We want to sell a twin-boom pusher drone to survey firms that now hire a light aircraft and a pilot. It flies off a short airstrip. It carries our own survey camera (160 mm square, 170 mm tall, 3.2 kg, 28 V), which must look straight down past the landing gear, plus up to 25 kg of the customer's instruments on M6 bolts. It should stay up five hours at about 30 m/s on ordinary petrol, stall below 24 m/s and survive a touchdown at 1.8 m/s of sink. Design it for 3.8 g, like a light aeroplane, and for no more than 220 kg at take-off. It lives outdoors in summer sun and flies through light rain. The ground crew must be able to stop the engine even if the autopilot has hung.

The hangar bay takes 8 m of span, 5.8 m of length and 2.1 m of height. Between jobs it goes on a trailer, so once it is taken apart, the widest piece that rides across the bed must stay within the legal 2.55 m.

We expect to build 24 a year. It's a mid-priced product: the customer compares it with a hired aircraft, so don't chase the last kilo at any price, but don't make it look cheap either. We have a normal light-aircraft workshop for wood, sheet, machining, welding, plastics and composites, with printers for small parts. Our usual suppliers do castings, mouldings, laser work, springs, heat treatment, plating, circuit boards and harnesses.

---

**What the wing has to lift**

I start with mass. I budget 125 kg empty, 25 kg of payload and 30 kg of fuel, so 180 kg. A rough tally by pieces comes out heavier, near 138 kg empty without trim weights, so I size for 193 kg.

At 24 m/s the air gives 353 Pa. With about 4.65 m² of wing (2 × (1.217 × 0.766 + 2.26 × 0.617)), 193 kg needs a lift coefficient of 1.15. A cambered 15 % section reaches about 1.4 at this size and a whole wing about a tenth less, and flaps add to it. The span comes to 7,175 mm.

For endurance I assume a glide ratio of ten. Drag is then 190 N, which at 30 m/s is 5.7 kW, or about 9 kW at the shaft. At 0.45 kg/kWh, five hours burn 20 kg. The 44-litre tank holds 41 litres, about 30 kg. It stands between the two wing frames, close to the centre of mass, so burning fuel hardly shifts the trim.

I buy an 18 kW two-stroke boxer with starter-generator. It drives an 860 mm propeller directly: 32 N m at 5,500 rpm is 18 kW. A belt reduction would allow a larger, slower propeller, but adds bearings and a belt to service.

**Where the wing comes apart**

Splitting the wing at the pod gives the narrowest load, but puts the joint where the wing bends most. I leave the centre wing on the pod and split just outside the booms. The box shells are then 2,544 mm across. Their wing sockets sit in pockets 3 mm deep, because flanges that stood proud would make it 2,550 mm, with nothing in hand for tolerances. The booms and tail come off aft as well. The tail is about 2,660 mm across its keels, so it has to lie lengthwise on the trailer.

At 3.8 g I estimate 4.0 kN m at the root and 1.9 kN m at the split, after relief from the wing's own mass. The root joiner is a 65 × 3 mm tube, bent to the dihedral. It sees 462 MPa in the middle, and 554 MPa at its bolt hole if the tubes around it take nothing. That is beyond 7075 aluminium at 503 MPa, so it is hardened and tempered 42CrMo4, which yields at about 900. The outer joiner can be 70 × 4 mm 6061: 147 MPa, or 174 at its hole, against 276. It stays bonded in the outer panel, so one M8 bolt from below frees each panel.

**Skins that only hold the air**

Carbon or glass sandwich would be lighter. But the aircraft has 47 skins and shells, more than 1,100 a year, and each would need laying up, curing and trimming. I form them from ASA sheet, 1 to 2 mm thick, which stands sun well and needs one tool per shape. In return, every shape must draw off its tool, and the sheet can't be the main structure.

So drawn aluminium tubes carry the wing and tail, with routed plywood ribs bonded on and 8 mm stringers under the wing and tailplane skins. Control surfaces are 0.4 mm aluminium rolled round ribs. The nose cone and tank are rotomoulded HDPE.

The pod is six plywood frames on four 25 × 1 mm longerons. Diagonals would block access, so the two front side panels act as shear webs, with 19 screws each, crowded at the corners that pull. The front deck and the rear belly help them. The price is a rule: no flight with a screw missing from any of these. Someone will forget one, so the load test must also be passed with the hardest-loaded screw of each left out, and a corner that fails gets more screws.

Payload bolts to two 105 mm strips of a 9 mm shelf. At 3.8 g each strip bends with 31 N m, which is 24 MPa across the nut holes. Birch ply this thick breaks at about 46 along its face grain.

**Long booms, light tail**

A 60 × 1.5 mm boom all the way would see twice the stress of a 75 × 2 mm one at the socket. A 75 mm boom all the way puts 0.44 kg more a side behind y 3,390, to be balanced in the nose. I step it: 75 mm from the spar to y 3,390, then 60 mm to the tail, inside one tapered fairing. A diagonal brace takes side load from the boom rib to the spar. In a 15 m/s side gust I estimate 107 MPa in the boom, still to be tested.

**Legs**

Fixed main legs would be about 7 kg lighter. But two 55 mm tubes, each with 0.63 m in the wind, drag about 38 N at 30 m/s, while 7 kg costs only about 7 N. I retract them forward into the belly. The nose leg stays fixed, with a spat over its wheel.

At 193 kg and 1.8 m/s each main wheel has 156 J to lose. Over 120 mm of stroke that is a mean of 1.3 kN, and the bought gas-oil cartridge is rated at 2.5 kN. The leg leans 38° from upright, so 2.5 kN along it means 3.2 kN under the wheel. That acts 0.56 m outboard of the hinge, so the 55 × 3.5 mm leg sees 1.8 kN m, about 260 MPa. With sideways drift I estimate 366, against 503 for 7075.

Swinging a leg takes about 30 N m: 3 kg at 0.79 m, plus the tubes. The worm actuator gives 45, and 90 at peak. Once down, the leg lies in a saddle and a 14 mm bolt locks it, so landing loads bypass the worm.

The nose wheel carries about 310 N and trails the steering axis by 57 mm. A side force of half that load asks 8.9 N m of a servo rated at 10.

**Moving the surfaces**

Each surface has its own servo on a screwed tray, with equal 45 mm arms, so torque passes one to one. At 50 m/s I allow these loads:

- Flap: 10 N m against 10 rated and 20 peak.
- Aileron: 6 against 10.
- Elevator: 5 against 6.
- Rudder: 2.5 against 6.

Hinge rods run in polymer bushes. The ailerons have only two hinges each, so they stay straight as the wing bends.

**Wires, fuel and the way in**

A 28 V board fuses every outgoing plug. Tail leads run inside the booms, with a plug at each end and coiled slack, so a joint can be mated before it closes. The radio has its own stop wire to the engine controller, and the arming switch cuts engine power separately. Fuel leaves through a sump at the front of the tank.

I build the open frame first: shelves, tank, gear, battery and engine. The centre wing follows on eight M8 bolts, then pod skins, booms, tail, outer wings and propeller. Later, the front deck unscrews for camera, avionics and payload. The rear belly unscrews for main gear, engine and pump.

**Check against the brief**

Two things still hold up the release, for safety: the two limits for the load on the nose wheel and the reach of the elevator, both at the end of these notes, are not worked out yet.

- Span, length, height: met, at 7,175, 5,226 and 1,828 mm against 8,000, 5,800 and 2,100.
- Trailer width: to be measured on the first one. On paper it is 2,544 mm, which leaves 6 mm for tolerances, and only if the tail rides lengthwise.
- Take-off mass: met, at 180 kg by budget and 193 by tally, out of 220.
- Payload: 25 kg on six M6 nuts, met for strength on the shelf. The power board has no outlet for it, so I still have to ask you whether the instruments bring their own power. If not, the board needs another fused outlet.
- Camera view: the spat lies 37° ahead of straight down. Whether a wide lens sees the rim of its belly hole is to be tested; if it does, the 74 mm hole must grow.
- Five hours, stall speed: met on paper, to be tested in flight.
- Short airstrip: not shown. I need the strip's length from you, and must work out the take-off and landing runs.
- Ordinary petrol: met, but the crew must mix in the two-stroke's oil, since there is no oil tank.
- 3.8 g: the pieces worked above hold, and a load test must prove the whole. I expect the nose to sag 30 to 37 mm.
- Touchdown: to be proven by a drop test. Because the legs lean, 1.8 m/s of sink can close a strut at 2.3 m/s, so the cartridge is valved for 2.5 kN at that speed. Valved for 2.5 kN at 2 m/s, it would push with about 3.1. The drop test must show that it still stops within its stroke.
- Engine stop without the autopilot: met by the wiring.
- Sun and rain: to be tested. The wheel wells have no doors, and only a splash shield guards the avionics. The bare plywood needs varnish first, which the model doesn't have yet.
- Price: not costed.

Three weak spots remain. The slender booms leave the tail soft: I estimate that at 50 m/s the elevator keeps only 57 % of its effect. The level tailplane needs the elevator 25 to 28° down with full flap, out of 35. Whether the rest is enough for control, on bending booms and with 0 to 25 kg of payload, has to be worked out before release. If not, the booms need stiffer tubes, or the tailplane must be set nose-up. And balance depends on the crew: one of the four steel trim weights comes off for each 2.5 kg of payload. Beyond 10 kg none is left to remove, and the centre of mass moves forward. Weights left off by mistake can make it tail-heavy and bring it down, so each aircraft needs a scale for the nose wheel, and an autopilot set not to start the engine until a reading within limits is entered. Neither is in the model yet. Both limits have to be worked out for the fuel on board, since a full tank presses on that wheel more than two of the weights do.

design.py (build123d, millimetres) builds the pieces and their assembly, and ends with product, the parts list, where each made piece names the folder of its shop programs. Its other words: bodies: what moves as one, the first standing still; joins: how the copies of a body hold; joints: a tree, each at 0 in the pose drawn; stops: copies that meet at the end of a range; loops: pins that close a linkage; springs: their two ends; cables: drawn only; order: each copy with the way it comes from, and how far; show: about six seconds of the product at work; yearly: how many are made in a year; spec: the ratings, loads, sizes and flows of such a product; drives: what moves each axis; tools: tool points with their payload; balances: it walks, flies, swims or balances. Part 1 of 6:

FILE: design.py
"""Twin-boom pusher UAV for survey work: a pod, a gull wing, two booms, a tailplane and two fins that lean in.
x runs along the span to the aircraft's left, y aft from the nose, z up from the ground under the nose tyre."""
import math
from collections import defaultdict, namedtuple
from contextlib import contextmanager
from functools import cache

from build123d import *


Frame = namedtuple("Frame", "y thick screws")  # front face, thickness, heights of the side panel's screws
Shelf = namedtuple("Shelf", "front rear z width")  # its two frames, its underside
Unit = namedtuple("Unit", "shelf at size grams bought sockets socket_x", defaults=[1, 0])
Panel = namedtuple("Panel", "rows camber wall")  # rows: station along the span, leading edge, chord
Joiner = namedtuple("Joiner", "d wall legs")
Control = namedtuple("Control", "panel station length web ribs travel hinges tip_inset", defaults=[3, 110])  # web and ribs: from the pushrod, along the hinge

# Fits and threads
BOND, SEAM, SLIP, LEAD_IN = 0.15, 0.075, 0.1, 0.5  # glue line, half a butt seam, play of a bonded sleeve, chamfer
PITCH = {3: 0.5, 4: 0.7, 5: 0.8, 6: 1, 8: 1.25, 10: 1.5}  # ISO 261 coarse
CORE = {3: 2.5, 4: 3.3, 5: 4.2, 6: 5, 8: 6.8, 10: 8.5}
CLEAR = {3: 3.4, 4: 4.5, 5: 5.5, 6: 6.6, 8: 9, 10: 11}  # ISO 273 medium
CAP_HEAD = {3: (5.5, 3, 2.5), 4: (7, 4, 3), 5: (8.5, 5, 4), 6: (10, 6, 5), 8: (13, 8, 6), 10: (16, 10, 8)}  # ISO 4762: across, high, key
BUTTON_HEAD = {3: (5.7, 1.65, 2), 4: (7.6, 2.2, 2.5), 5: (9.5, 2.75, 3), 6: (10.5, 3.3, 4), 8: (14, 4.4, 5)}  # ISO 7380
WASHERS = {"Washer M5": (5.3, 10, 1), "Washer M8": (8.4, 16, 1.6), "Large washer M6": (6.4, 18, 1.6), "Large washer M8": (8.4, 24, 2)}  # ISO 7089 and ISO 7093
PIN_HOLE = {4: 3.97, 6: 5.97, 8: 7.97, 10: 9.97}  # reamed for ISO 2338 m6 dowels
BEARING = {6002: (15, 20.4, 32, 9), 6004: (20, 27, 42, 12)}  # bore, inner ring, outside, width
BUSH, BUSH_PRESS = {6: (8, 12, 1), 30: (34, 42, 2), 60: (65, 72, 2)}, 0.06  # by shaft: H7 seat, flange, its thickness; oversize as sold
PLATE = 10  # brackets, seats and cheeks, and the length of their bushes

# Pod
NOSE_Z, POD_RISE = 738, 6.9  # the widest line climbs aft from the nose tip
POD = ((0, 38, 24, 24), (60, 85, 63, 55), (160, 142, 118, 91), (320, 194, 178, 135), (550, 239, 242, 172), (850, 281, 308, 208),
       (1200, 307, 358, 250), (1600, 320, 376, 299), (2000, 325, 351, 350), (2400, 321, 290, 396), (2800, 298, 217, 414),
       (3100, 257, 168, 372), (3300, 208, 145, 284), (3470, 134, 134, 134))  # station, half width, height over and under the widest line
CONE_END, POD_END, CONE_WALL, POD_WALL, FRONT_BELLY_WALL, CONE_EDGE = 550, 3470, 3, 2, 1.5, 6
HATCH_JOINT, DECK_JOINT, BELLY_JOINT, PANEL_JOINT = 1380, 1946, 1952, 2458  # where the hatch ends and where two sheets meet
FLAT_X, FLAT_Z, FLAT_LEAN, PANEL_WALL, PANEL_GAP = 298, 840, 9, 1.5, 0.8  # the flat of each side panel
PANEL_RIM = ((712, 978), (1400, 1174), (1850, 1245), (2450, 1254), (3040, 1181), (3145, 1143), (3215, 1080), (2850, 920), (2400, 846),
             (1700, 812), (1000, 822), (820, 862))  # arcs, by their ends and middles
PANEL_CORNER, PANEL_TONGUE, WING_GAP = 12, 2375, 2
CONE_OPENING, CONE_OPENING_Z, CONE_SLOT, CONE_SLOT_Y = (220, 307), 806.5, 64, 415
CONE_SCREWS = ((0, 1010), (150, 945), (-150, 945), (190, 770), (-190, 770), (145, 700), (-145, 700))
WHEEL_WELL, LEG_SLOT = ((125, 1425), (210, 1425), (284, 1565), (284, 1705), (125, 1735)), (122, 204, 1650, 2432)  # corners; x from, to, y from, to
AIR_INLET, AIR_OUTLET = (-100, 100, 2820, 2950), (-85, 85, 3060, 3190)
BARB, HUB_PRESS, KNURL = 0.4, 0.02, 0.08  # snap-in fittings, bearings in their hubs, tee nuts in the cone
LENS_D, SWITCH_AT, SWITCH_D, PITOT_D, STATIC_AT = 68, (640, 745), 20, 12, (730, 785)  # switch and static ports are in the belly, so that the cone comes off
VENT_AT, VENT_D, FILLER_AT, FILLER_HOLE = (245, 2660), 16, (-215, 2490, 805), 40  # the vent lets out on the flank, far from the engine's air

# Inside the pod
ROW_PITCH = 20  # the front side panels are the pod's shear webs, and have a row of screws at each corner that pulls in flight
NOSE_FRAME, BAY_FRAME, WELL_FRAME = Frame(CONE_END, 18, ()), Frame(1000, 12, (930,)), Frame(HATCH_JOINT, 12, (*range(835, 895, ROW_PITCH), 1110))
WING_FRAME = Frame(1940, 12, (*range(860, 900, ROW_PITCH), *range(1070, 1190, ROW_PITCH)))
GEAR_FRAME, FIREWALL = Frame(2443, 12, (*range(885, 945, ROW_PITCH), 1020)), Frame(2780, 12, (980, 1180))
CLEAT = Frame(GEAR_FRAME.y + GEAR_FRAME.thick, 18, GEAR_FRAME.screws[-2:])
COWL_CLEAT, KEEL_CLEAT = Frame(WING_FRAME.y + WING_FRAME.thick, 12, ()), Frame(WING_FRAME.y + WING_FRAME.thick, 15, ())
FRONT_ARCH, REAR_ARCH, COWL_ARCH = Frame(770, 15, ()), Frame(3020, 12, ()), Frame(3240, 15, ())
DECK_CLEAT = Frame(HATCH_JOINT - 15, 15, ())
DECK_SCREWS = {NOSE_FRAME: (835, 985), BAY_FRAME: (1125,), DECK_CLEAT: (1205, 1255, 1268)}  # heights of the screws that hold the front deck, which is the hatch
DECK_SCREW_LEAD = 1.5  # they lean with the deck, and start this far ahead of the middle of their frames
TIP_SCREWS = {FRONT_ARCH: (965,), GEAR_FRAME: (GEAR_FRAME.screws[0] - ROW_PITCH,), REAR_ARCH: (1120,)}  # heights of the screws that hold the curved tips and corners of the side panels
COWL_SCREWS, COWL_RIM = {COWL_CLEAT: (785,), KEEL_CLEAT: (634,), GEAR_FRAME: (835, 815, 641), FIREWALL: (870, 730), COWL_ARCH: (1100,)}, 20  # heights of the screws that hold the rear belly
NECK, NECK_R, NECK_FRONT_Z, NECK_REAR_Z = 204, 20, 1195, 1138  # the two wing frames narrow between the wing roots
LONGERON_D, LONGERON_WALL, KEEL_X, KEEL_Z, UPPER_X, UPPER_OVER = 25, 1, 55, 700, 205, 50
SHELF_T, TENON, TENON_LONG, FRONT_TENON, REAR_TENON, RELIEF = 9, 40, 11, 120, 50, 8
AVIONICS_SHELF, CAMERA_SHELF = Shelf(NOSE_FRAME, BAY_FRAME, 725, 310), Shelf(BAY_FRAME, WELL_FRAME, 725, 310)
TANK_SHELF, PUMP_SHELF = Shelf(WING_FRAME, GEAR_FRAME, 866, 370), Shelf(GEAR_FRAME, FIREWALL, 866, 310)
BATTERY_SHELF, BATTERY_SHELF_Y, BATTERY_SHELF_SCREWS = Shelf(None, None, 706, 210), (70, 375), (192, 363)  # it lies on the arms of the nose gear's cheeks
TRIM_WEIGHT, TRIM_WIDTH, TRIM_T, TRIM_COUNT, TRIM_BOLTS = (70, 182), (104, 180), 12, 4, ((22, 140), (-22, 140))  # one comes off for each 2.5 kg of payload
PAYLOAD_Y, PAYLOAD_INSERTS, CAMERA_PLATE = 880, ((120, -120), (-70, 0, 70)), (200, 160, 2)  # the middle of the payload's place, and its grid of M6 inserts
PAYLOAD_WINDOW = 100  # the width of the shelf's windows, between the two strips that carry the payload
RECEIVER_SHELF = Shelf(BAY_FRAME, Frame(1082, 0, ()), 1120, 70)  # a bracket under the deck, far from the radio and the battery's lead
AVIONICS_TRAY, AVIONICS_Y = (300, 80, 2), -150  # it lifts out with the autopilot and the radio
TRAYS = {CAMERA_SHELF: CAMERA_PLATE[2], AVIONICS_SHELF: AVIONICS_TRAY[2]}
SHELVES = (AVIONICS_SHELF, CAMERA_SHELF, TANK_SHELF, PUMP_SHELF)
INSERT_D, INSERT_LONG, UNIT_INSET, UNIT_PLUG = 7, 10, 12, 14
UNITS = {
    "Battery": Unit(BATTERY_SHELF, (0, 55), (200, 150, 117), 3600, "lithium battery pack 7S 25.9 V 20 Ah with 60 A fuse, protection board, thermistor and on-off input", 2, -72),
    "Camera": Unit(CAMERA_SHELF, (0, -100), (160, 160, 170), 3200, "survey camera 28 V 25 W with stabilised lens", 1, 60),  # it looks down 37 degrees behind the spat
    "Autopilot": Unit(AVIONICS_SHELF, (-70, AVIONICS_Y), (120, 70, 35), 300, "autopilot 28 V 6 W with inertial sensors, pitot and static sensors on quick couplings, 16 PWM outputs, serial ports and terminated CAN", 4),
    "Data radio": Unit(AVIONICS_SHELF, (75, AVIONICS_Y), (110, 70, 30), 350, "data radio 28 V 10 W with antenna and termination channel"),
    "Satellite receiver": Unit(RECEIVER_SHELF, (0, 0), (60, 60, 22), 110, "GNSS receiver 12 V 1 W with compass and antenna"),
    "Engine controller": Unit(PUMP_SHELF, (-75, -20), (130, 110, 45), 900, "engine controller with 28 V 1 kW generator regulator, starter drive limited to 36 A, enable and stop inputs, pump and contactor drivers and terminated CAN", 5),
    "Starter contactor": Unit(PUMP_SHELF, (20, -118), (56, 44, 42), 120, "sealed contactor 28 V 50 A, normally open, coil 28 V 0.15 A", 3),
    "Fuel pump": Unit(PUMP_SHELF, (85, 10), (60, 120, 55), 420, "fuel pump 28 V 20 W with filter, regulator and shut-off valve, for petrol", 3)}
BOARD, BOARD_AT, BOARD_INSET, STANDOFF, BOARD_PLUG_H = (290, 130, 2.4), (0, 85), 5, 12, 12
BOARD_HOLE_D, BOARD_POSTS = 3.2, [(x * (BOARD[0] / 2 - BOARD_INSET), y * (BOARD[1] / 2 - BOARD_INSET)) for x in (1, 0, -1) for y in (1, -1)]
BOARD_ROW, POWER_PLUGS, POWER_PLUG_OUT = 50, ("generator", "battery"), 25  # these two lie flat, and their leads leave over the front edge
BOARD_PLUGS = {name: (x, y) for y, row in (
    (BOARD_ROW, (("left tail", 109), ("left wing", 76), ("left gear", 41), ("engine", 0), ("right gear", -41), ("right wing", -76), ("right tail", -109))),
    (-BOARD_ROW, (("steering", 126), ("camera", 96), ("radio", 61), ("receiver", 28), ("level probe", 2), ("arming switch", -21), ("generator", -85), ("battery", -112))),
    (0, (("autopilot", -133),))) for name, x in row}
D_SUB_SCREWS, FUSE_PEG, FUSE_PEG_D = 63.5, (-90.45, -31), 2.4  # the jack screws of the autopilot's plug, and the peg of the generator's fuse holder
TANK, TANK_R, TANK_WALL, FITTING_D, STRAP, STRAP_Y = (370, 476, 266), 30, 3, 12, (25, 1.5), (-70, 135)  # 44 litres, for 41 of fuel
SUMP, SUMP_Y, SUMP_R, SUMP_BLEND, HOSE_Z = (110, 104, 50), -146, 15, 6, 745  # at the front, the low end in flight; its half litre feeds a climb
GROMMET_D, GROMMET_LIP, GROMMET_BORE, SEAL_BORE = 16, 2, 12, 11  # a fitting squeezes the wall of its tank grommet by a fifth
TANK_PORTS, STRAINER = ((24, -126), (130, -195), (-24, -126), (0, -164)), 22  # feed, vent, filler and level probe; all but the vent come out of the sump, downward
BARB_D, ELBOW = 6, (12, 28)  # for hose 6 x 10; how high over its grommet and how far out a fitting's barb ends
FIRE_HOLES, FIRE_SCREWS, FIRE_SHEET = ((-65, 930), (85, 930)), ((165, 800), (150, 1205)), 0.4
FIRE_POST = 80  # the firewall's width between its windows, under the engine mount's lowest bolt

# Engine and propeller
SHAFT_Z, MOUNT_R, MOUNT_RING, MOUNT_LONG, STRUT_D, STRUT_WALL, STRUT_SPREAD = 1158, 98, 3, 170, 16, 1, (13, 15)  # at the foot and at the head
ISOLATOR_D, ISOLATOR_H, ISOLATOR_CAP, ISOLATOR_NECK, CRANK_FLANGE, CRANK_D = 40, 18, (32, 12), 14, 3330, 40
SHIELD_T, SHIELD_BEND, SHIELD_LONG, TAILPIPE = 0.5, 3, 140, 450  # the tailpipe's end, under the shaft
CYLINDER_SHIELD, SILENCER_SHIELD = (62, (55, 160), 36, 55), (212, (-150, 150), 95, 70)  # from the shaft; the flat's ends; a flange's length and angle
SHIELD_SCREWS = {CYLINDER_SHIELD: (70, 150), SILENCER_SHIELD: (-100, 100)}
PROP_D, HUB_D, HUB_T, PROP_PCD, PILOT_D, CRUSH_T = 860, 110, 44, 75, 25, 6
SPOOL_D, SPOOL_WAIST, SPOOL_BORE, SPOOL_FLANGES = 94, 45, 36, (10, 14)
BLADE = ((35, 62, 34, 25), (130, 66, 20, 38), (230, 76, 11, 27), (340, 62, 7, 19), (PROP_D / 2, 30, 3, 15))  # radius, chord, thickness, pitch angle
SPINNER_Y, SPINNER_R, SPINNER_LONG, SPINNER_RIM, SPINNER_NOSE, SPINNER_T = 3474, 129, 239, 12, 42, 1.1
BLADE_NOTCH, SPINNER_SCREW_COUNT, BACKPLATE_IN = (64, 62, 18), 10, 2  # notch: wide, high, corner; a screw stands close beside each edge of it

# Wing
THICK, CAMBER, FOIL_STEPS = 0.15, 0.107, 24  # NACA four-digit thickness on a cubic camber line
SPAR_Y, SPAR_Z, SPAR_RISE, INCIDENCE, DIHEDRAL, ANHEDRAL, KNEE = 2051, 1232, 14, 8.5, 5.2, 3.3, 1217
CENTRE_PANEL = Panel(((0, -180, 766), (KNEE, -280, 766)), CAMBER, 1)
OUTER_PANEL = Panel(((0, -280, 773), (2260, 114, 460)), CAMBER, 1.1)
TIP_PANEL = Panel(((2260, 114, 460), (2310, 134, 441), (2350, 190, 386), (2390, 300, 277)), CAMBER, 1.2)
SKIN_ROOT, TIP_SEAM, SCRIBE = 112, OUTER_PANEL.rows[-1][0], 1.2
TIP_ROUND = (2245, 137, 46)  # the arc that closes the tip: its crown's station, its run and its height
SPAR_D, SPAR_WALL, CENTRE_SPAR = 75, 2.3, (30, 1182)  # drawn tubes nest with 0.4 of play
OUTER_SPAR, SPAR_SWEEP = (70, 1000), 6.5  # of the same tube
TIP_SPAR_D, TIP_SPAR_WALL, TIP_SPAR, REDUCER = 50, 1.2, (850, 2270), 20
ROOT_JOINER, KNEE_JOINER, JOINER_BEND, JOINER_LEAD = Joiner(65, 3, (220, 220)), Joiner(70, 4, (220, 260)), 210, 1  # 4000 and 1900 N m at 3.8 g
DOUBLER_D, DOUBLER_END = 70, 600  # the tube that lines the centre spar at the root
SPAR_SLEEVE_D, SPAR_SLEEVE_START = 80, 845  # the tube round the spar's outer end, which takes the boom's torque and the brace's bolt
PIN, PIN_AT, PIN_KNEE = Joiner(16, 2, (120, 210)), (203, -33), 50  # the rear pin passes over the boom, then bends down into the outer panel
ROOT_RIB_X, ROOT_RIB_T, ROOT_BOLTS_Z, ROOT_BOLT_PITCH, BOSS, YOKE_T, YOKE_W = 82, 15, (0, -55), 26, (56, -50), 3, 320
RIB_T, END_RIB_T, TORQUE_RIB_T, RIB_RIM, CABLE_AFT = 3, 6, 6, 13, 105  # a torque rib at each end of the centre wing ties its skins to the spar
RAIL_D, STRINGER_D, STRINGER_WALL, NOTCH_PLAY = 14, 8, 0.5, 0.04  # the rail behind each leading edge's seam, and the tubes that carry the skins between the ribs
WING_STRINGERS, TAIL_STRINGERS = ((1, 0.09), (1, 0.21), (1, 0.44), (1, 0.58), (-1, 0.21), (-1, 0.44)), ((1, 0.42), (-1, 0.33))  # face, share of the chord

# Boom boxes and booms
BOX_X, BOX_Z, BOX_H, BOX_NOSE, BOX_END, BOX_R, BOX_DRAFT, BOX_WALL = 1225, 1311.5, 207, 1755, 2536, 30, 3, 1
BOX_INNER, BOX_OUTER = (89, 188), (47, 55)  # width from the seam, radius of the prow
BOOM_X, BOOM_Z, BOOM_D, BOOM_WALL, BOOM_END = 1212, 1262, 60, 1.5, 4252
BOOM_ROOT_D, BOOM_ROOT_WALL, BOOM_ROOT, BOOM_LAP = 75, 2, (2091, 3390), 170  # the boom is stepped to fill its taper
SLEEVE_Y, SLEEVE_R, SLEEVE_WALL, SLEEVE_RINGS = BOX_END + 1, 46.5, 1, (2545, 3600)
BOOM_RIB_X, BOOM_RIB_T, BOOM_RIB_Y, BLOCKS_Y, BLOCK_T, BLOCK_SCREW = 1162.5, 15, (-52, 479), (58, 311), 16, 34  # the boom runs on to the spar
BOOM_BOSS, BRACE_X, BRACE_W, BRACE_FOOT, BRACE_SCREWS = (58, -54), 880, 16, (262, 302, 24), (272, 292)  # the foot: from, to, deep
BLOCK_UNDER, BLOCK_OVER, PLUG_D, KEY_HOLE = 43, 48, 16, 22
PLUG_Y, PLUG_Z, PLUG_BODY, PLUG_ASIDE = 2165, 1325, 18, 18  # in the boom's nose the socket stands aside, and its lead passes the bolts
PLUG_POCKET = 24, 26, 3  # floor, mouth and depth: the wing's socket lies flush with the box, the widest piece on the trailer

# Tail
TAIL_Y, TAIL_PANEL = 4262, Panel(((0, 0, 468), (1240, 0, 468)), 0, 1)
TAIL_TRIM = {1: ((1185, 275), (1198, 370), (1216, 470)), -1: ((1203, 275), (1209, 370), (1217, 470))}  # each skin's end, along the fin
TAIL_SPAR_D, TAIL_SPAR_WALL, TAIL_SPAR_Y, TAIL_SPAR_X = 35, 1.5, 123, 1237
BODY = ((8, 15, 10), (68, 23, 46), (174, 38, 71), (392, 60, 96), (582, 52, 73), (723, 24, 36), (790, 6, 10))  # station, half width, half height
BODY_END, BODY_WALL = 782, 1
FIN_ROOT, FIN_CANT, FIN_TOE, FIN_SPAN = (-1252, 4248, 1232), 19, 1.7, 630
FIN_PANEL = Panel(((0, 0, 697), (FIN_SPAN, 646, 332)), 0, 1)
KEEL_PANEL, KEEL_ROUND = Panel(((0, 0, 697), (110, 152, 465), (190, 262, 250)), 0, 1), (0, 182, 55)
FIN_SPAR_D, FIN_SPAR_WALL, FIN_SPAR_Y, FIN_SPAR_AIM, FIN_SPAR = 22, 1.5, 4455, (560, 690), (-66, 670)  # it runs through both walls of the node and the root rib
NODE_D, NODE_LONG, NODE_BORE, SPIGOT, SPIGOT_BORE, COLLAR, NODE_CAP_T = 50, 235, 44, 110, 47, (62, 5), 6
NODE_PLUG, NODE_SPAR = 50, TAIL_Y + TAIL_SPAR_Y - BOOM_END  # the plug fills the node where the tail spar crosses it
NODE_SCREWS, NODE_CABLE, NODE_SLOT, LINER_BORE, RIVET_NUT = (-85, -25), 75, (13, 70, 275), 53, (9, 14)

# Control surfaces and their servos
SERVO_RIB = -11  # the rib beside the pushrod, which takes the servo's torque
FLAP = Control(CENTRE_PANEL, 290, 780, (-150, 825), (-100, SERVO_RIB, 265, 540, 815), (0, 35))
AILERON = Control(OUTER_PANEL, 945, 1230, (-865, 1295), (-860, -705, -365, SERVO_RIB, 335, 675, 995), (-20, 20), 2, 290)  # on two hinges it stays straight as the wing bends
ELEVATOR = Control(TAIL_PANEL, 105, 1040, (-104, 1075), (SERVO_RIB, 295, 675, 1035), (-25, 35))  # a level tailplane behind a wing at 8.5 degrees trims with the elevator down
RUDDER = Control(FIN_PANEL, 110, 470, (-120, 530), (SERVO_RIB, 150, 330), (-25, 25))
VANE_CHORD, VANE_R, VANE_T, VANE_RIB_T, VANE_RIB_END, VANE_DROOP, VANE_DOWEL, EDGE_STRIP = 120, 19.5, 0.4, 1.5, 96, 2.7, 72, (98, 115)
VANE_X, HINGE_D, HINGE_H, HINGE_INSET, HINGE_SLOT, HINGE_SLOT_END, HINGE_SLOT_R, ROD_LEAD, ROD_WALL = 10, 6, 14, 110, 14, 7, 3, 0.3, 1
HINGE_PLAY = (0.3, 2.5)  # at the hinge beside the horn, and at the others, where the surface grows in the sun
HINGE_BLOCK, HINGE_BLOCK_T, HINGE_KEY_HOLE, COVE_H = 30, 15, 10, 41
WEB_Y, WEB_T, SHROUD, CUTTER_R = -42, 3, -10, 4
TRAY_X, TRAY_LONG, TRAY_T, TRAY_Z, TRAY_SLOPE, BEARER = (-8, 88), 133, 1.5, -24.5, 6.3, 12
ARM_SLOT = (3, 12, -96, -40)
SERVO_X, SERVO_LONG, SERVO_T, SERVO_Y, SERVO_FEET, SERVO_SHAFT = (12, 78), 108, 30, -68, ((22, 42), (22, -42), (68, 42), (68, -42)), 12
SERVO_PLUG, HORN, ARM_T, BALL_D, BALL_W, ROD_END, PUSHROD = 6, 45, 5, 11.1, 10, 27, 75
TAIL_SERVO_LONG, SERVO_LUG = 62, 5

# Nose gear; heights are along the leg
NOSE_Y, NOSE_RAKE, NOSE_LEG_D, NOSE_LEG_WALL, NOSE_LEG = 342, 10, 50, 3, (222, 795)
SLIDER_D, SLIDER_BORE, SLIDER, STROKE, GUIDE_PIN, PLUG_LONG, PLUG_PIN, PLUG_PCD = 60, 54, (655, 880), 60, 700, 48, 8, 24
SLIDER_BUSH, SLIDER_BUSHES, DAMPER, DAMPER_FOOT = 20, (655, 772), (22, 86, 12), 2  # the damper: across, long, its rod's eye
CAP_SPIGOT, CAP_FLANGE, CAP_SCREW, JOURNAL = 14, 6, 8, 30
SPRING = {"wire": 6, "outer": 42, "active_coils": 12, "free_length": 164, "fitted_length": SLIDER[1] - CAP_SPIGOT - GUIDE_PIN - PLUG_PIN - DAMPER_FOOT}  # 23 N/mm
SEAT, SEATS, STEERING_ARM_T, CHEEK_SCREWS = (80, 92), ((685, 38), (893, 26)), 6, (668, 760, 815)  # each seat's height and its screws
FORK_T, FORK_IN, FORK_W, FORK_BEND, NOSE_AXLE, NOSE_WHEEL = 4, 64, 56, 4, (40, 108.5), (200, 50, 100, 56)  # tyre, its width, rim, hub
SPAT = ((170, 76, 205), (280, 88, 236), (385, 92, 238), (470, 80, 212), (540, 60, 180), (615, 34, 148), (700, 6, 86))  # station, half width, top
SPAT_HEM, SPAT_BASE, SPAT_FULL, SPAT_WALL, SPAT_FLAT = ((190, 92), (386, 30), (681, 94)), 15, 1.5, 1.5, 82.5
SPAT_WEDGE, SPAT_POSTS, SPAT_POST = 24, ((45, 72), (28, 134)), 45

# Main gear, stowed in the belly
GEAR_AT, GEAR_SPLAY, LEG_D, LEG_WALL, LEG_LONG, LEG_TAIL, LEG_TIES = (112, 2385, 745), 38, 55, 3.5, 788, 80, (240, 460)
PISTON_D, PISTON_WALL, PISTON_LONG, MAIN_STROKE, LEG_BUSH, LEG_BUSH_SPAN, LEG_PIN = 40, 3, 585, 120, 30, 360, 160  # the pin stands this far over the leg's end
LINK_T, LINK_L, LINK_LUG, LINK_BASE, LINK_KNEE, LINK_PLAY, LINK_EYE = 12, 100, (24, 45), (45, 13), (12, 26, 36), 0.15, 6.03  # lug: wide, out; base: wide, throat; knee: blade, fork, throat
COLLAR_D, COLLAR_UP, COLLAR_GAP, COLLAR_SCREW = 65, 30, 4, 19  # the torque links hang on a collar on the leg and one on the knuckle
LEG_CAP, LEG_CAP_BORE = 30, 25
CARTRIDGE = (28, 160, 10)
GEAR_STOW, GEAR_RAKE = 93, 6  # forward and aft of upright; lowered, the leg lies in its stop and a bolt locks it there
GEAR_GAP, GEAR_PLATE_Z, GEAR_SCREWS, ACTUATOR_SCREW = 72, (-45, -3, 82), ((-34, -14), (-30, 15, 60)), 32  # screws: front and rear
STOP_Z, STOP_T, STOP_SADDLE, STOP_SCREWS = 64, 25, 44, (-38, -55)
LOCK_D, LOCK_NOSE, LOCK_CASE, LOCK_STROKE, LOCK_SCREW, LOCK_GAP = 14, 20, (50, 32, 36), 14, 18, 1.5
BEAM_T, BEAM_LOW, BEAM_TOP, TRUSS_Y, TRUSS_BAR = 6, 672, 95, (-412, -66), 7
TRUNNION_D, TRUNNION_W, STUB_D, STUB_FLATS, STUB_LONG, TRUNNION_PIN = 75, 68, 20, 16, 30, 70
KNUCKLE_W, KNUCKLE_SOCKET, KNUCKLE_FACE, AXLE_SEAT, AXLE_COLLAR, BRAKE_SCREW = 50, (25, 73), 30, 45, 16, 18
MAIN_WHEEL, TYRE_OFFSET = (254, 76, 120, 60), 2


# ---------------------------------------------------------------- geometry that the pieces share

def sin(angle):
    return math.sin(math.radians(angle))


def cos(angle):
    return math.cos(math.radians(angle))


def tan(angle):
    return math.tan(math.radians(angle))


def solve(miss, low, high):
    """The value between low and high at which miss changes its sign."""
    first = miss(low) > 0
    while abs(high - low) > 0.001:
        middle = (low + high) / 2
        low, high = (middle, high) if (miss(middle) > 0) == first else (low, middle)
    return low


def spot(place, x=0, y=0, z=0):
    return (place * Pos(x, y, z)).position


def way(place, x, y, z):
    return spot(place, x, y, z) - place.position


def facing(point, normal):
    return Plane(point, z_dir=normal).location


def steps(first, last, count):
    return [first + (last - first) * k / count for k in range(count + 1)]


def ring_of(radius, count, first=0):
    return [(radius * cos(first + 360 * k / count), radius * sin(first + 360 * k / count)) for k in range(count)]


@cache
def fair_curve(rows):
    return Edge.make_spline([row[1:] for row in rows], parameters=[row[0] for row in rows]).geom_adaptor()


def faired(rows, station):
    """The sizes of a table of rows at any station, and how fast they grow there."""
    before, after = (Vector(fair_curve(rows).Value(station + step)) for step in (-0.5, 0.5))
    return (before + after) / 2, after - before


def curve(points):
    return Edge.make_spline(points, parameters=list(range(len(points))))


def lines(*points):
    return [Edge.make_line(a, b) for a, b in zip(points, points[1:])]


def polygon(*points):
    face = Face(Wire.make_polygon(points))
    return face if face.normal_at().Z > 0 else -face


def window(x0, x1, y0, y1, radius=0):
    face = polygon((x0, y0), (x1, y0), (x1, y1), (x0, y1))
    return face.fillet_2d(radius, face.vertices()) if radius else face


def cell(corners, inset, radius):
    """A window inside these corners."""
    return Face(Wire.make_polygon(corners).offset_2d(-inset - radius).offset_2d(radius))


def lathe_section(*points):
    """Half the section of a turned piece, from (radius, height) corners."""
    return Plane.XZ * polygon(*points)


def annulus(d, wall):
    return Face(Wire.make_circle(d / 2), [Wire.make_circle(d / 2 - wall)])


def slanted_hole(place, point, direction, d, thick, play=SLIP):
    """The slot, in a plate at place, for a tube that runs through point along direction."""
    plane = Plane(place)
    start, run = plane.to_local_coords(point), plane.to_local_coords(point + direction) - plane.to_local_coords(point)
    centre, slope = start - run * (start.Z / run.Z), math.hypot(run.X, run.Y) / abs(run.Z)
    with BuildSketch() as hole, Locations((centre.X, centre.Y)):
        if slope < 0.001:
            Circle(d / 2 + play)
        else:
            SlotOverall(d * math.hypot(1, slope) + thick * slope + 2 * play, d + 2 * play, rotation=math.degrees(math.atan2(run.Y, run.X)))
    return hole.sketch


DOWN, UP = (Align.CENTER, Align.CENTER, Align.MAX), (Align.CENTER, Align.CENTER, Align.MIN)
X, Y, Z = Vector(1, 0, 0), Vector(0, 1, 0), Vector(0, 0, 1)
ON_YZ, ON_XZ, ALONG_X, ALONG_Y, OVER = Plane.YZ.location, Plane.XZ.location, Rot(0, 90, 0), Rot(-90, 0, 0), Rot(180, 0, 0)
FAR = 6000


def drill(places, d, depth):
    """Holes in the piece being built, into the -z of each place."""
    with Locations(*places):
        Cylinder(d / 2, depth, align=DOWN, mode=Mode.SUBTRACT)


def tap(places, d, depth):
    """Blind threads, with the core hole drilled on past them."""
    drill(places, d, depth)
    drill(places, CORE[d], depth + math.ceil(2.5 * PITCH[d]))


def lead_in(places, d):
    with Locations(*places):
        Cone(d / 2, d / 2 + LEAD_IN, LEAD_IN, align=DOWN, mode=Mode.SUBTRACT)


def seat(at, d, thick):
    """A bore through a plate, chamfered on both faces."""
    drill([Pos(*at, thick / 2)], d, thick)
    lead_in([Pos(*at, thick / 2), Pos(*at, -thick / 2) * OVER], d)


def holes(points, d):
    """Round holes in the sketch being drawn."""
    with Locations(*points):
        Circle(d / 2, mode=Mode.SUBTRACT)


def cut(*faces):
    for face in faces:
        add(face, mode=Mode.SUBTRACT)


def plate(outline, thick):
    with BuildPart() as part:
        extrude(outline, thick / 2, both=True)
    return part.part


def tube(d, wall, length, cross=(), screws=()):
    """A sawn tube along z; cross holes go through both walls and screw holes through one, as (height, size)."""
    with BuildPart() as part:
        extrude(annulus(d, wall), length)
        for z, size in cross:
            drill([facing((d / 2, 0, z), X)], size, d)
        for z, size in screws:
            drill([facing((d / 2, 0, z), X)], size, d / 2)
    return part.part


# ---------------------------------------------------------------- datums

SPAR = Pos(0, SPAR_Y, SPAR_Z) * Rot(0, -DIHEDRAL, 0)
CENTRE = SPAR * Rot(-INCIDENCE, 0, 0) * Pos(0, 0, -SPAR_RISE)
OUTER = Pos(spot(SPAR, KNEE)) * Rot(0, ANHEDRAL, 0) * Rot(-INCIDENCE, 0, 0) * Pos(0, 0, -SPAR_RISE)
SWEPT_SPAR = OUTER * Pos(0, 0, SPAR_RISE) * Rot(0, 0, SPAR_SWEEP)
REAR_PIN = SPAR * Pos(KNEE + PIN_KNEE, *PIN_AT)  # parallel to the knee joiner's inner leg, along which the outer wing comes off
BENT_PIN = REAR_PIN * Rot(0, DIHEDRAL + ANHEDRAL, 0)
BOOM_RIB = SPAR * Pos(BOOM_RIB_X, 0, 0) * ON_YZ
BOOM = Pos(BOOM_X, 0, BOOM_Z) * Rot(0, -DIHEDRAL, 0)
BOOM_IN_SPAR = (SPAR.inverse() * BOOM).position
BOX = Pos(BOX_X, BOX_NOSE, BOX_Z)
WING_PLUG = Pos(BOX_X + BOX_OUTER[0] - PLUG_POCKET[2], PLUG_Y, PLUG_Z) * ALONG_X  # on the floor of its pocket
TAIL = Pos(0, TAIL_Y, BOOM_Z)
FIN = Pos(*FIN_ROOT) * Rot(0, 0, FIN_TOE) * Rot(0, FIN_CANT - 90, 0)  # the right one
KEEL = FIN * Rot(0, 180, 0)
NODE = Pos(-BOOM_X, BOOM_END, BOOM_Z) * ALONG_Y
FIN_SPAR_FOOT = Vector(-BOOM_X, FIN_SPAR_Y, BOOM_Z)
FIN_SPAR_AT = facing(FIN_SPAR_FOOT, spot(FIN, *FIN_SPAR_AIM) - FIN_SPAR_FOOT)
NOSE = Pos(0, NOSE_Y, 0) * Rot(-NOSE_RAKE, 0, 0)
GEAR = Pos(*GEAR_AT) * Rot(0, -GEAR_SPLAY, 0)
LEG, GEAR_SWING = GEAR * Rot(-GEAR_STOW, 0, 0), GEAR_STOW + GEAR_RAKE
AXLE_IN_LEG = way((GEAR * Rot(GEAR_RAKE, 0, 0)).inverse(), 1, 0, 0)  # the lowered wheel runs straight and upright
KNUCKLE_TURN, AXLE_DROOP = math.degrees(math.atan2(AXLE_IN_LEG.Y, AXLE_IN_LEG.X)), math.degrees(math.asin(-AXLE_IN_LEG.Z))
KNUCKLE = LEG * Pos(0, 0, -LEG_LONG) * Rot(0, 0, KNUCKLE_TURN)
AXLE = KNUCKLE * Rot(0, 90 + AXLE_DROOP, 0) * Pos(0, 0, KNUCKLE_FACE)
SHAFT = Pos(0, 0, SHAFT_Z) * ALONG_Y
MOUNT_Y = FIREWALL.y + FIREWALL.thick + FIRE_SHEET
ENGINE_Y = MOUNT_Y + 2 * MOUNT_RING + MOUNT_LONG + ISOLATOR_H
TRAY = Pos(0, WEB_Y, TRAY_Z) * Rot(TRAY_SLOPE, 0, 0)  # from here on: measured from a hinge, at its pushrod
SERVO = TRAY * Pos(0, SERVO_Y, TRAY_T + SERVO_T / 2)
SERVO_SOCKET = Pos(SERVO_X[1], -20, 0) * ALONG_X
LINK_LONG = SERVO.position.length
LINK_SLOPE = math.degrees(math.atan(SERVO.position.Z / SERVO.position.Y))
HORN_EYE = (HORN * sin(LINK_SLOPE), -HORN * cos(LINK_SLOPE))


# ---------------------------------------------------------------- aerofoil panels: x along the span, y aft, z through the thickness

def planform(panel, x):
    """Leading edge and chord at a station."""
    shares = [math.prod((x - other[0]) / (row[0] - other[0]) for other in panel.rows if other != row) for row in panel.rows]
    return [sum(share * row[k] for share, row in zip(shares, panel.rows)) for k in (1, 2)]


def skin_point(panel, x, run, side, depth=0, lean=Vector()):
    """A point depth under the upper (1) or lower (-1) face; run goes from 0 at the nose to 1 at the tail. lean: half a rib's thickness."""
    def surface(x, run):
        (lead, chord), s = planform(panel, x), run * run
        half = 5 * THICK * (0.2969 * run - 0.126 * s - 0.3516 * s ** 2 + 0.2843 * s ** 3 - 0.1036 * s ** 4)
        return Vector(x, lead + s * chord, (panel.camber * s * (1 - s) * (1 - 0.55 * s) + side * half) * chord)

    here = surface(x, run)
    normal = (surface(x + 0.1, run) - here).cross(surface(x, run + 0.00001) - here).normalized() * side
    flat = Vector(0, normal.Y, normal.Z)
    return here - flat * ((depth + abs(normal.dot(lean))) / flat.dot(flat))


def half_foil(panel, side, depth, first, last, closed=None):
    """All that lies depth under one face of a panel, carried on past the chord plane. closed: the arc that rounds its tip."""
    sections = []
    for x in steps(first, last, 6):
        points = [skin_point(panel, x, run, side, depth) for run in steps(0, 1.02, FOIL_STEPS)]
        sections.append(Wire([curve(points), *lines(points[-1], (x, points[-1].Y + 1, -20 * side), (x, points[0].Y - 2, -20 * side), points[0])]))
    with BuildPart() as body:
        add(Solid.make_loft(sections))
        if closed:
            crown, run, high = closed
            radius = (run ** 2 + high ** 2) / (2 * high)
            with Locations(Pos(crown, 0, side * (high - radius)) * ALONG_Y):
                Cylinder(radius - depth, FAR, mode=Mode.INTERSECT)
    return body.part


def skin_section(panel, x, side):
    outer, inner = ([skin_point(panel, x, run, side, depth) for run in steps(0, 1.02, FOIL_STEPS)] for depth in (0, panel.wall))
    return Wire([curve(outer), *lines(outer[-1], inner[-1]), curve(inner[::-1]), *lines(inner[0], outer[0])])


def foil_skin(panel, side, outline, closed=None):
    """One formed skin, trimmed to an outline seen from above."""
    size = outline.bounding_box()
    first, last = size.min.X - 4, size.max.X + 4
    with BuildPart() as part:
        if closed:
            add(half_foil(panel, side, 0, first, last, closed))
        else:
            add(Solid.make_loft([skin_section(panel, x, side) for x in steps(first, last, 3)]))
        extrude(Pos(0, 0, side * SEAM) * outline, 200, dir=Z * side, mode=Mode.INTERSECT)
        if closed:
            add(half_foil(panel, side, panel.wall, first, last, closed), mode=Mode.SUBTRACT)
    return part.part


def hinge_line(control):
    """The hinge seen from above: x along it from the pushrod, y aft."""
    trail = sum(planform(control.panel, control.station))
    sweep = math.degrees(math.atan(sum(planform(control.panel, control.station + 1)) - trail))
    return Pos(control.station, trail - VANE_CHORD / cos(sweep)) * Rot(0, 0, sweep)


def hinge(control):
    droop = VANE_DROOP if control.panel.camber else 0
    return hinge_line(control) * Pos(0, VANE_CHORD) * Rot(-droop, 0, 0) * Pos(0, -VANE_CHORD)


def bay(control, side):
    """What is cut out of a skin for a control surface and, underneath, for its horn, its servo tray and the key to its hinge screws."""
    start, end, horn = VANE_X - ARM_T - 2, VANE_X + control.length + 2, VANE_X + 3
    with BuildSketch() as room:
        add(window(start, end, SHROUD, 2 * VANE_CHORD, CUTTER_R))
        if side < 0:
            add(window(start, horn, WEB_Y + 12, 0, CUTTER_R))
            add(window(TRAY_X[0] - 2, TRAY_X[1] + 2, WEB_Y + SERVO_Y - TRAY_LONG / 2 - 3, WEB_Y + 3, CUTTER_R))
            with Locations(*[(x, WEB_Y - HINGE_BLOCK_T / 2) for x in hinge_stations(control)]):
                Circle(HINGE_KEY_HOLE / 2)
    return hinge_line(control) * room.sketch


def box_side(half, y, z):
    """How far a half of the boom box stands out from its seam."""
    width, prow = half
    over = max(0, abs(z - BOX_Z) - (BOX_H / 2 - BOX_R))
    radius = prow - BOX_R + math.sqrt(max(0, BOX_R ** 2 - over ** 2))
    ahead = max(0, BOX_NOSE + math.sqrt(prow ** 2 - (prow - width) ** 2) - y)
    return width - prow + math.sqrt(max(0, radius ** 2 - ahead ** 2))


def scribed(panel, place, side, half, outward, far_end):
    """The outline of a skin whose one end is scribed to the boom box."""
    def miss(x, run):
        points = [spot(place, *skin_point(panel, x, run, side, depth)) for depth in (0, panel.wall)]
        return min(outward * (p.X - BOX_X) - box_side(half, p.Y, p.Z) for p in points) - SCRIBE

    near = KNEE if outward < 0 else 0
    edge = [skin_point(panel, solve(lambda x: miss(x, run), near - 120, near + 120), run, side) for run in steps(0, 1, 16)]
    edge = [(p.X, p.Y) for p in edge]
    front, back = edge[0][1] - 50, edge[-1][1] + 150
    return polygon((edge[0][0], front), *edge, (edge[-1][0], back), (far_end, back), (far_end, front))


@cache
def centre_outline(side):
    with BuildSketch() as outline:
        add(scribed(CENTRE_PANEL, CENTRE, side, BOX_INNER, -1, SKIN_ROOT))
        cut(bay(FLAP, side))
    return outline.sketch


@cache
def outer_outline(side):
    with BuildSketch() as outline:
        add(scribed(OUTER_PANEL, OUTER, side, BOX_OUTER, 1, TIP_SEAM - SEAM))
        cut(bay(AILERON, side))
    return outline.sketch


@cache
def tail_outline(side):
    (x0, y0), middle, (x1, y1) = TAIL_TRIM[side]
    edge = BOOM_X - NODE_D / 2 - 2
    with BuildSketch() as outline:
        with BuildLine():
            Polyline((x1, y1), (0, y1), (0, -10), (edge, -10), *([(edge, y0 - 10)] if x0 > edge else []), (x0, y0))
            ThreePointArc((x0, y0), middle, (x1, y1))
        make_face()
        if x0 > edge:
            fillet(outline.vertices().sort_by_distance((edge, y0 - 10))[0], CUTTER_R)
        cut(bay(ELEVATOR, side))
        mirror(about=Plane.YZ)
    return outline.sketch


@cache
def fin_outline(side):
    with BuildSketch() as outline:
        add(window(SEAM, FIN_SPAN, -10, 1000))
        cut(bay(RUDDER, side))
        if side < 0:
            cut(window(*NODE_SLOT[:2], -20, NODE_SLOT[2], CUTTER_R))
    return outline.sketch


def cap_outline(panel):
    return window(panel.rows[0][0] + SEAM, panel.rows[-1][0] - 4, -10, 1000)


@cache
def make_centre_upper_skin_l():
    return foil_skin(CENTRE_PANEL, 1, centre_outline(1))


@cache
def make_centre_lower_skin_l():
    return foil_skin(CENTRE_PANEL, -1, centre_outline(-1))


@cache
def make_outer_upper_skin_l():
    return foil_skin(OUTER_PANEL, 1, outer_outline(1))


@cache
def make_outer_lower_skin_l():
    return foil_skin(OUTER_PANEL, -1, outer_outline(-1))


@cache
def make_tip_upper_shell_l():
    return foil_skin(TIP_PANEL, 1, cap_outline(TIP_PANEL), TIP_ROUND)


@cache
def make_tip_lower_shell_l():
    return foil_skin(TIP_PANEL, -1, cap_outline(TIP_PANEL), TIP_ROUND)


def make_tailplane_upper_skin():
    return foil_skin(TAIL_PANEL, 1, tail_outline(1))


def make_tailplane_lower_skin():
    return foil_skin(TAIL_PANEL, -1, tail_outline(-1))


@cache
def make_fin_outer_skin_r():
    return foil_skin(FIN_PANEL, 1, fin_outline(1))


@cache
def make_fin_inner_skin_r():
    return foil_skin(FIN_PANEL, -1, fin_outline(-1))


@cache
def make_keel_shell_r():
    return foil_skin(KEEL_PANEL, 1, cap_outline(KEEL_PANEL), KEEL_ROUND)


# ---------------------------------------------------------------- ribs, webs and spars

@cache
def rib_edges(panel, place, thick):
    """Upper and lower edge of a rib that stands at place in its panel."""
    plane, edges = Plane(place), []
    for side in (1, -1):
        edge = []
        for run in steps(0, 0.94, FOIL_STEPS):
            a, b = (plane.to_local_coords(skin_point(panel, place.position.X + step, run, side, panel.wall + BOND, plane.z_dir * thick / 2)) for step in (-1, 1))
            point = a + (b - a) * (a.Z / (a.Z - b.Z))
            edge.append(Vector(point.X, point.Y))
        edges.append(edge)
    edges[1][0] = edges[0][0]
    return edges


def rib_window(panel, place, thick, aft):
    """Middle and diameter of the largest round window at this place along a rib."""
    top, bottom = (next(a + (b - a) * ((aft - a.X) / (b.X - a.X)) for a, b in zip(edge, edge[1:]) if b.X > aft) for edge in rib_edges(panel, place, thick))
    return (round(aft), round((top.Y + bottom.Y) / 2)), 5 * ((top.Y - bottom.Y - 2 * RIB_RIM - STRINGER_D * (panel in STRINGERS)) // 5)


STRINGERS = {CENTRE_PANEL: WING_STRINGERS, OUTER_PANEL: WING_STRINGERS, TAIL_PANEL: TAIL_STRINGERS}


def under_skin(panel, side, share, d):
    """The axis of a straight tube that lies under a skin, at this share of the chord."""
    root, tip = (skin_point(panel, row[0], math.sqrt(share), side, panel.wall + BOND + d / 2) for row in panel.rows)
    return root, (tip - root).normalized()


def nose_rail_line(panel):
    return under_skin(panel, 1, 0, RAIL_D)


def rib_notches(panel, place, thick):
    """What a rib gives up for the nose rail and the stringers."""
    seat = slanted_hole(place, *nose_rail_line(panel), RAIL_D, thick, NOTCH_PLAY)
    notches = [window(-FAR, seat.bounding_box().center().X, -100, 100), seat]
    for side, share in STRINGERS.get(panel, ()):
        room = slanted_hole(place, *under_skin(panel, side, share, STRINGER_D), STRINGER_D, thick, NOTCH_PLAY).bounding_box()
        floor = room.center().Y - side * room.size.Y / 2
        notches.append(window(room.min.X, room.max.X, *sorted((floor, floor + side * 3 * STRINGER_D)), STRINGER_D / 2))
    return notches


def rib(panel, place, thick, tubes=(), windows=(), end=None, notched=True, slots=()):
    upper, lower = rib_edges(panel, place, thick)
    with BuildPart() as part:
        with BuildSketch(Plane.XY.offset(-thick / 2)):
            add(Face(Wire([curve(upper), *lines(upper[-1], lower[-1]), curve(lower[::-1])])))
            if end:
                cut(window(end, FAR, -100, 100))
            if notched:
                cut(*rib_notches(panel, place, thick))
            cut(*slots, *(slanted_hole(place, *axis, d, thick) for *axis, d in tubes))
            for aft in windows:
                middle, d = rib_window(panel, place, thick, aft)
                holes([middle], d)
        extrude(amount=thick)
    return part.part


def axis_in(panel_place, place, direction=X):
    local = panel_place.inverse() * place
    return local.position, way(local, *direction)


SPAR_LINE = {FLAP: axis_in(CENTRE, SPAR), AILERON: axis_in(OUTER, SWEPT_SPAR), ELEVATOR: (Vector(0, TAIL_SPAR_Y), X), RUDDER: axis_in(FIN, FIN_SPAR_AT, Z)}


def rib_place(control, number):
    return hinge(control) * Pos(control.ribs[number - 1], 0, 0) * ON_YZ


def spar_aft(control, number):
    """Where the spar crosses a rib."""
    point, direction = SPAR_LINE[control]
    a, b = (Plane(rib_place(control, number)).to_local_coords(p) for p in (point, point + direction))
    return (a + (b - a) * (a.Z / (a.Z - b.Z))).X


def bay_rib(control, number, spar_d, windows, pins=(), thick=RIB_T, slots=()):
    """A rib from the leading edge to the rear web, square to the hinge; windows are measured from the spar."""
    return rib(control.panel, rib_place(control, number), thick, [(*SPAR_LINE[control], spar_d), *pins], [spar_aft(control, number) + aft for aft in windows], WEB_Y, slots=slots)


def end_place(station):
    return Pos(station, 0, 0) * ON_YZ


TIP_RIB, CAP_RIB = end_place(TIP_SEAM - END_RIB_T / 2), end_place(TIP_SEAM + RIB_T / 2)
FIN_ROOT_RIB, FIN_TIP_RIB, KEEL_RIB = end_place(RIB_T / 2), end_place(FIN_SPAN - RIB_T / 2), end_place(RIB_T / 2)
REAR_PIN_HOLE = (*axis_in(OUTER, BENT_PIN), PIN.d)


def make_centre_rib_1():
    return bay_rib(FLAP, 1, SPAR_D, (-95, CABLE_AFT, 205, 295, 365), thick=TORQUE_RIB_T)


def make_centre_rib_2():
    return bay_rib(FLAP, 2, SPAR_D, (-100, CABLE_AFT, 205, 295, 360))


def make_centre_rib_3():
    return bay_rib(FLAP, 3, SPAR_D, (-105, CABLE_AFT, 205, 295))


def make_centre_rib_4():
    return bay_rib(FLAP, 4, SPAR_D, (-115, CABLE_AFT, 205, 295))


BRACE = SPAR * Pos(0, 0, -(SPAR_SLEEVE_D + PLATE) / 2)  # it lies flat under the spar
BRACE_END = BOOM_RIB_X - BOOM_RIB_T / 2

BRACE_WAY = Vector(BRACE_END - BRACE_X, BRACE_SCREWS[0], 0).normalized()


def brace_slot(place):
    """In a wall at place: the brace's foot passes it on its way in."""
    plane, run, ends = Plane(place), way(BRACE, *BRACE_WAY), []
    for corner in ((BRACE_END, BRACE_FOOT[0]), (BRACE_END - BRACE_FOOT[2], BRACE_FOOT[1])):
        start = spot(BRACE, *corner)
        crossing = plane.to_local_coords(start + run * ((plane.origin - start).dot(plane.z_dir) / run.dot(plane.z_dir)))
        ends.append(Vector(crossing.X, crossing.Y))
    with BuildSketch() as slot, Locations((ends[0] + ends[1]) / 2):
        span = ends[1] - ends[0]
        SlotOverall(round(span.length) + 22, PLATE + 4, rotation=math.degrees(math.atan2(span.Y, span.X)))
    return slot.sketch


def make_centre_rib_5():
    return bay_rib(FLAP, 5, SPAR_SLEEVE_D, (-180, -95, CABLE_AFT), thick=TORQUE_RIB_T, slots=[brace_slot(CENTRE * rib_place(FLAP, 5))])


def make_outer_rib_1():
    return bay_rib(AILERON, 1, SPAR_D, (-185, -100, CABLE_AFT, 275), [REAR_PIN_HOLE])


def make_outer_rib_2():
    return bay_rib(AILERON, 2, SPAR_D, (-180, -95, CABLE_AFT, 268), [REAR_PIN_HOLE])


def make_outer_rib_3():
    return bay_rib(AILERON, 3, SPAR_D, (-165, -90, CABLE_AFT, 200))


def make_outer_rib_4():
    return bay_rib(AILERON, 4, SPAR_D, (-155, -85, CABLE_AFT, 195))


def make_outer_rib_5():
    return bay_rib(AILERON, 5, TIP_SPAR_D, (-135, -70, 75, 160))


def make_outer_rib_6():
    return bay_rib(AILERON, 6, TIP_SPAR_D, (-125, -65, 70, 145))


def make_outer_rib_7():
    return bay_rib(AILERON, 7, TIP_SPAR_D, (-115, -60, 65, 130))


def make_tip_rib():
    return rib(OUTER_PANEL, TIP_RIB, END_RIB_T, [(*SPAR_LINE[AILERON], TIP_SPAR_D)], (190, 325, 385))


def make_cap_rib():
    return rib(TIP_PANEL, CAP_RIB, RIB_T, windows=(190, 257, 325, 385), notched=False)


def make_tail_rib():
    return bay_rib(ELEVATOR, 1, TAIL_SPAR_D, (-62, 62, 130))


def make_fin_rib_1():
    return bay_rib(RUDDER, 1, FIN_SPAR_D, (70, 140, 200))


def make_fin_rib_2():
    return bay_rib(RUDDER, 2, FIN_SPAR_D, (60, 125))


def make_fin_rib_3():
    return bay_rib(RUDDER, 3, FIN_SPAR_D, (62,))


def make_fin_root_rib():
    return rib(FIN_PANEL, FIN_ROOT_RIB, RIB_T, [(*SPAR_LINE[RUDDER], FIN_SPAR_D)], (80, 275, 365, 445), notched=False)


def make_fin_tip_rib():
    return rib(FIN_PANEL, FIN_TIP_RIB, RIB_T, notched=False)


def make_keel_rib():
    return rib(KEEL_PANEL, KEEL_RIB, RIB_T, [(*axis_in(KEEL, FIN_SPAR_AT, Z), FIN_SPAR_D)], (80, 275, 365, 445), notched=False)


RAIL_LONG = {CENTRE_PANEL: 940, OUTER_PANEL: 2190, TAIL_PANEL: 2300, FIN_PANEL: 780}  # nose rail and stringers
RAIL_MIDDLE = {CENTRE_PANEL: hinge(FLAP) * Pos((FLAP.ribs[0] + FLAP.ribs[-1]) / 2, 0, 0) * ON_YZ, TAIL_PANEL: ON_YZ, FIN_PANEL: end_place((NODE_SLOT[1] + FIN_SPAN) / 2)}


def rail_place(panel, line):
    """A nose rail or stringer: centred on its panel's ribs or, in the outer wing, ending in the tip rib."""
    (point, direction), plane = line, Plane(RAIL_MIDDLE.get(panel, TIP_RIB))
    crossing = point + direction * ((plane.origin - point).dot(plane.z_dir) / direction.dot(plane.z_dir))
    back = RAIL_LONG[panel] / 2 if panel in RAIL_MIDDLE else RAIL_LONG[panel] - 1
    return facing(crossing - direction * back, direction)


def make_centre_nose_rail():
    return tube(RAIL_D, STRINGER_WALL, RAIL_LONG[CENTRE_PANEL])


def make_outer_nose_rail():
    return tube(RAIL_D, STRINGER_WALL, RAIL_LONG[OUTER_PANEL])


def make_tail_nose_rail():
    return tube(RAIL_D, STRINGER_WALL, RAIL_LONG[TAIL_PANEL])


def make_fin_nose_rail():
    return tube(RAIL_D, STRINGER_WALL, RAIL_LONG[FIN_PANEL])


def make_centre_stringer():
    return tube(STRINGER_D, STRINGER_WALL, RAIL_LONG[CENTRE_PANEL])


def make_outer_stringer():
    return tube(STRINGER_D, STRINGER_WALL, RAIL_LONG[OUTER_PANEL])


def make_tail_stringer():
    return tube(STRINGER_D, STRINGER_WALL, RAIL_LONG[TAIL_PANEL])


def hinge_stations(control):
    """Middles of the hinges, from the horn outward."""
    return steps(VANE_X + HINGE_INSET, VANE_X + control.length - control.tip_inset, control.hinges - 1)


def web_edge(control, side):
    """Where the rear web meets one skin, as x and z from the hinge."""
    place, panel = hinge(control), control.panel

    def point(x, thousandths):
        return spot(place.inverse(), *skin_point(panel, x, thousandths / 1000, side, panel.wall + BOND))

    first, last = (spot(place, x, WEB_Y).X for x in control.web)
    points = [point(x, solve(lambda run: point(x, run).Y - WEB_Y - WEB_T, 500, 1000)) for x in steps(first - 10, last + 10, 6)]
    return [Vector(p.X, p.Z) for p in points]


def web(control):
    upper, lower = web_edge(control, 1), web_edge(control, -1)
    with BuildSketch() as outline:
        add(Face(Wire([curve(lower), *lines(lower[-1], upper[-1]), curve(upper[::-1]), *lines(upper[0], lower[0])])))
        add(window(*control.web, -100, 100), mode=Mode.INTERSECT)
        with Locations(*[(x, 0) for x in hinge_stations(control)]):
            SlotOverall(HINGE_H + PLATE + 0.5, PLATE + 0.5, rotation=90, mode=Mode.SUBTRACT)
    return plate(outline.sketch, WEB_T)


def make_flap_web():
    return web(FLAP)


def make_aileron_web():
    return web(AILERON)


def make_elevator_web():
    return web(ELEVATOR)


def make_rudder_web():
    return web(RUDDER)


def make_centre_spar():
    return tube(SPAR_D, SPAR_WALL, CENTRE_SPAR[1] - CENTRE_SPAR[0], [(x - CENTRE_SPAR[0], 8.1) for x in (ROOT_RIB_X, BRACE_X, BOOM_RIB_X)])


def make_spar_sleeve():
    return tube(SPAR_SLEEVE_D, SPAR_WALL, CENTRE_SPAR[1] - SPAR_SLEEVE_START, [(x - SPAR_SLEEVE_START, 8.1) for x in (BRACE_X, BOOM_RIB_X)])


def make_spar_doubler():
    return tube(DOUBLER_D, SPAR_WALL, DOUBLER_END - CENTRE_SPAR[0], [(ROOT_RIB_X - CENTRE_SPAR[0], 8.1)])


def make_outer_spar():
    return tube(SPAR_D, SPAR_WALL, OUTER_SPAR[1] - OUTER_SPAR[0])


def make_tip_spar():
    return tube(TIP_SPAR_D, TIP_SPAR_WALL, TIP_SPAR[1] - TIP_SPAR[0])


def make_tail_spar():
    return tube(TAIL_SPAR_D, TAIL_SPAR_WALL, 2 * TAIL_SPAR_X, [(TAIL_SPAR_X + hand * BOOM_X, PIN_HOLE[8]) for hand in (1, -1)])


def make_fin_spar():
    return tube(FIN_SPAR_D, FIN_SPAR_WALL, FIN_SPAR[1] - FIN_SPAR[0], [(-FIN_SPAR[0], PIN_HOLE[6])])


def make_spar_reducer():
    bore, out, hollow, c = (TIP_SPAR_D + SLIP) / 2, SPAR_D / 2 - SPAR_WALL - SLIP, SPAR_D / 2 - SPAR_WALL - 3, LEAD_IN
    with BuildPart() as part:
        revolve(lathe_section((bore + c, 0), (out - c, 0), (out, c), (out, REDUCER - c), (out - c, REDUCER), (hollow, REDUCER), (hollow, REDUCER / 2),
                              (bore + c, REDUCER / 2), (bore, REDUCER / 2 - c), (bore, c)), Axis.Z)
    return part.part


def joiner_ends(size):
    """The two ends of a bent joiner, whose corner is the origin."""
    if size != ROOT_JOINER:
        return X * -size.legs[0], way(SPAR.inverse() * (BENT_PIN if size == PIN else SWEPT_SPAR), size.legs[1], 0, 0)
    return [Vector(hand * cos(DIHEDRAL), 0, sin(DIHEDRAL)) * leg for hand, leg in zip((-1, 1), size.legs)]


def joiner(size):
    ends = joiner_ends(size)
    a, b = (end.normalized() for end in ends)
    half = a.get_angle(b) / 2
    start, stop, middle = a * (JOINER_BEND / tan(half)), b * (JOINER_BEND / tan(half)), (a + b).normalized() * (JOINER_BEND / sin(half) - JOINER_BEND)
    path = Wire([*lines(ends[0], start), Edge.make_three_point_arc(start, middle, stop), *lines(stop, ends[1])])
    body = sweep(Plane(ends[0], x_dir=a.cross(b), z_dir=-a) * annulus(size.d, size.wall), path)
    chamfer([face.outer_wire().edge() for face in body.faces().filter_by(GeomType.PLANE)], JOINER_LEAD)


def make_root_joiner():
    d = ROOT_JOINER.d
    with BuildPart() as part:
        joiner(ROOT_JOINER)
        drill([Rot(0, -hand * DIHEDRAL, 0) * Pos(hand * ROOT_RIB_X, 0, d / 2) for hand in (1, -1)], 8.1, d)
    return part.part


@cache
def make_knee_joiner_l():
    d = KNEE_JOINER.d
    with BuildPart() as part:
        joiner(KNEE_JOINER)
        drill([Pos(BOOM_RIB_X - KNEE, 0, d / 2)], 8.1, d)
    return part.part


def make_rear_pin():
    with BuildPart() as part:
        joiner(PIN)
    return part.part


def spar_boss(thick, d=SPAR_D, boss=BOSS):
    """The spar's bore in a metal rib, and the cross bolt, from below, that takes its torque."""
    seat((0, 0), d + SLIP, thick)
    drill([facing((0, boss[1], 0), -Y)], 8.1, -boss[1])
    drill([facing((0, boss[0], 0), Y)], 8, boss[0])


ROOT_RIB_Y = (WING_FRAME.y + WING_FRAME.thick + YOKE_T - SPAR_Y + 0.05, GEAR_FRAME.y - YOKE_T - SPAR_Y - 0.05)
ROOT_BOLTS = [(z + ROOT_BOLT_PITCH / 2, z - ROOT_BOLT_PITCH / 2) for z in ROOT_BOLTS_Z]


def make_root_rib():
    (front, rear), (z0, z1), half = ROOT_RIB_Y, ROOT_BOLTS_Z, ROOT_BOLT_PITCH / 2 + 10
    top, bottom = ([(y, a + (b - a) * (y - 25) / (rear - 25)) for y in (42, 135, 210, 285, rear - 34)] for a, b in ((BOSS[0] - 6, z1 + half - 4), (BOSS[1] + 6, z1 - half + 4)))
    with BuildPart() as part:
        with BuildSketch():
            Polygon((front, z0 - half), (-25, BOSS[1]), (25, BOSS[1]), (rear, z1 - half), (rear, z1 + half), (25, BOSS[0]), (-25, BOSS[0]), (front, z0 + half), align=None)
            for k in range(4):
                cut(cell([bottom[k], bottom[k + 1], top[k + 1], top[k]], 5, 26 - 4 * k))
        extrude(amount=ROOT_RIB_T / 2, both=True)
        spar_boss(ROOT_RIB_T)
        tap([facing((y, z, 0), X * end) for y, end, pair in zip(ROOT_RIB_Y, (-1, 1), ROOT_BOLTS) for z in pair], 8, 30)
    return part.part
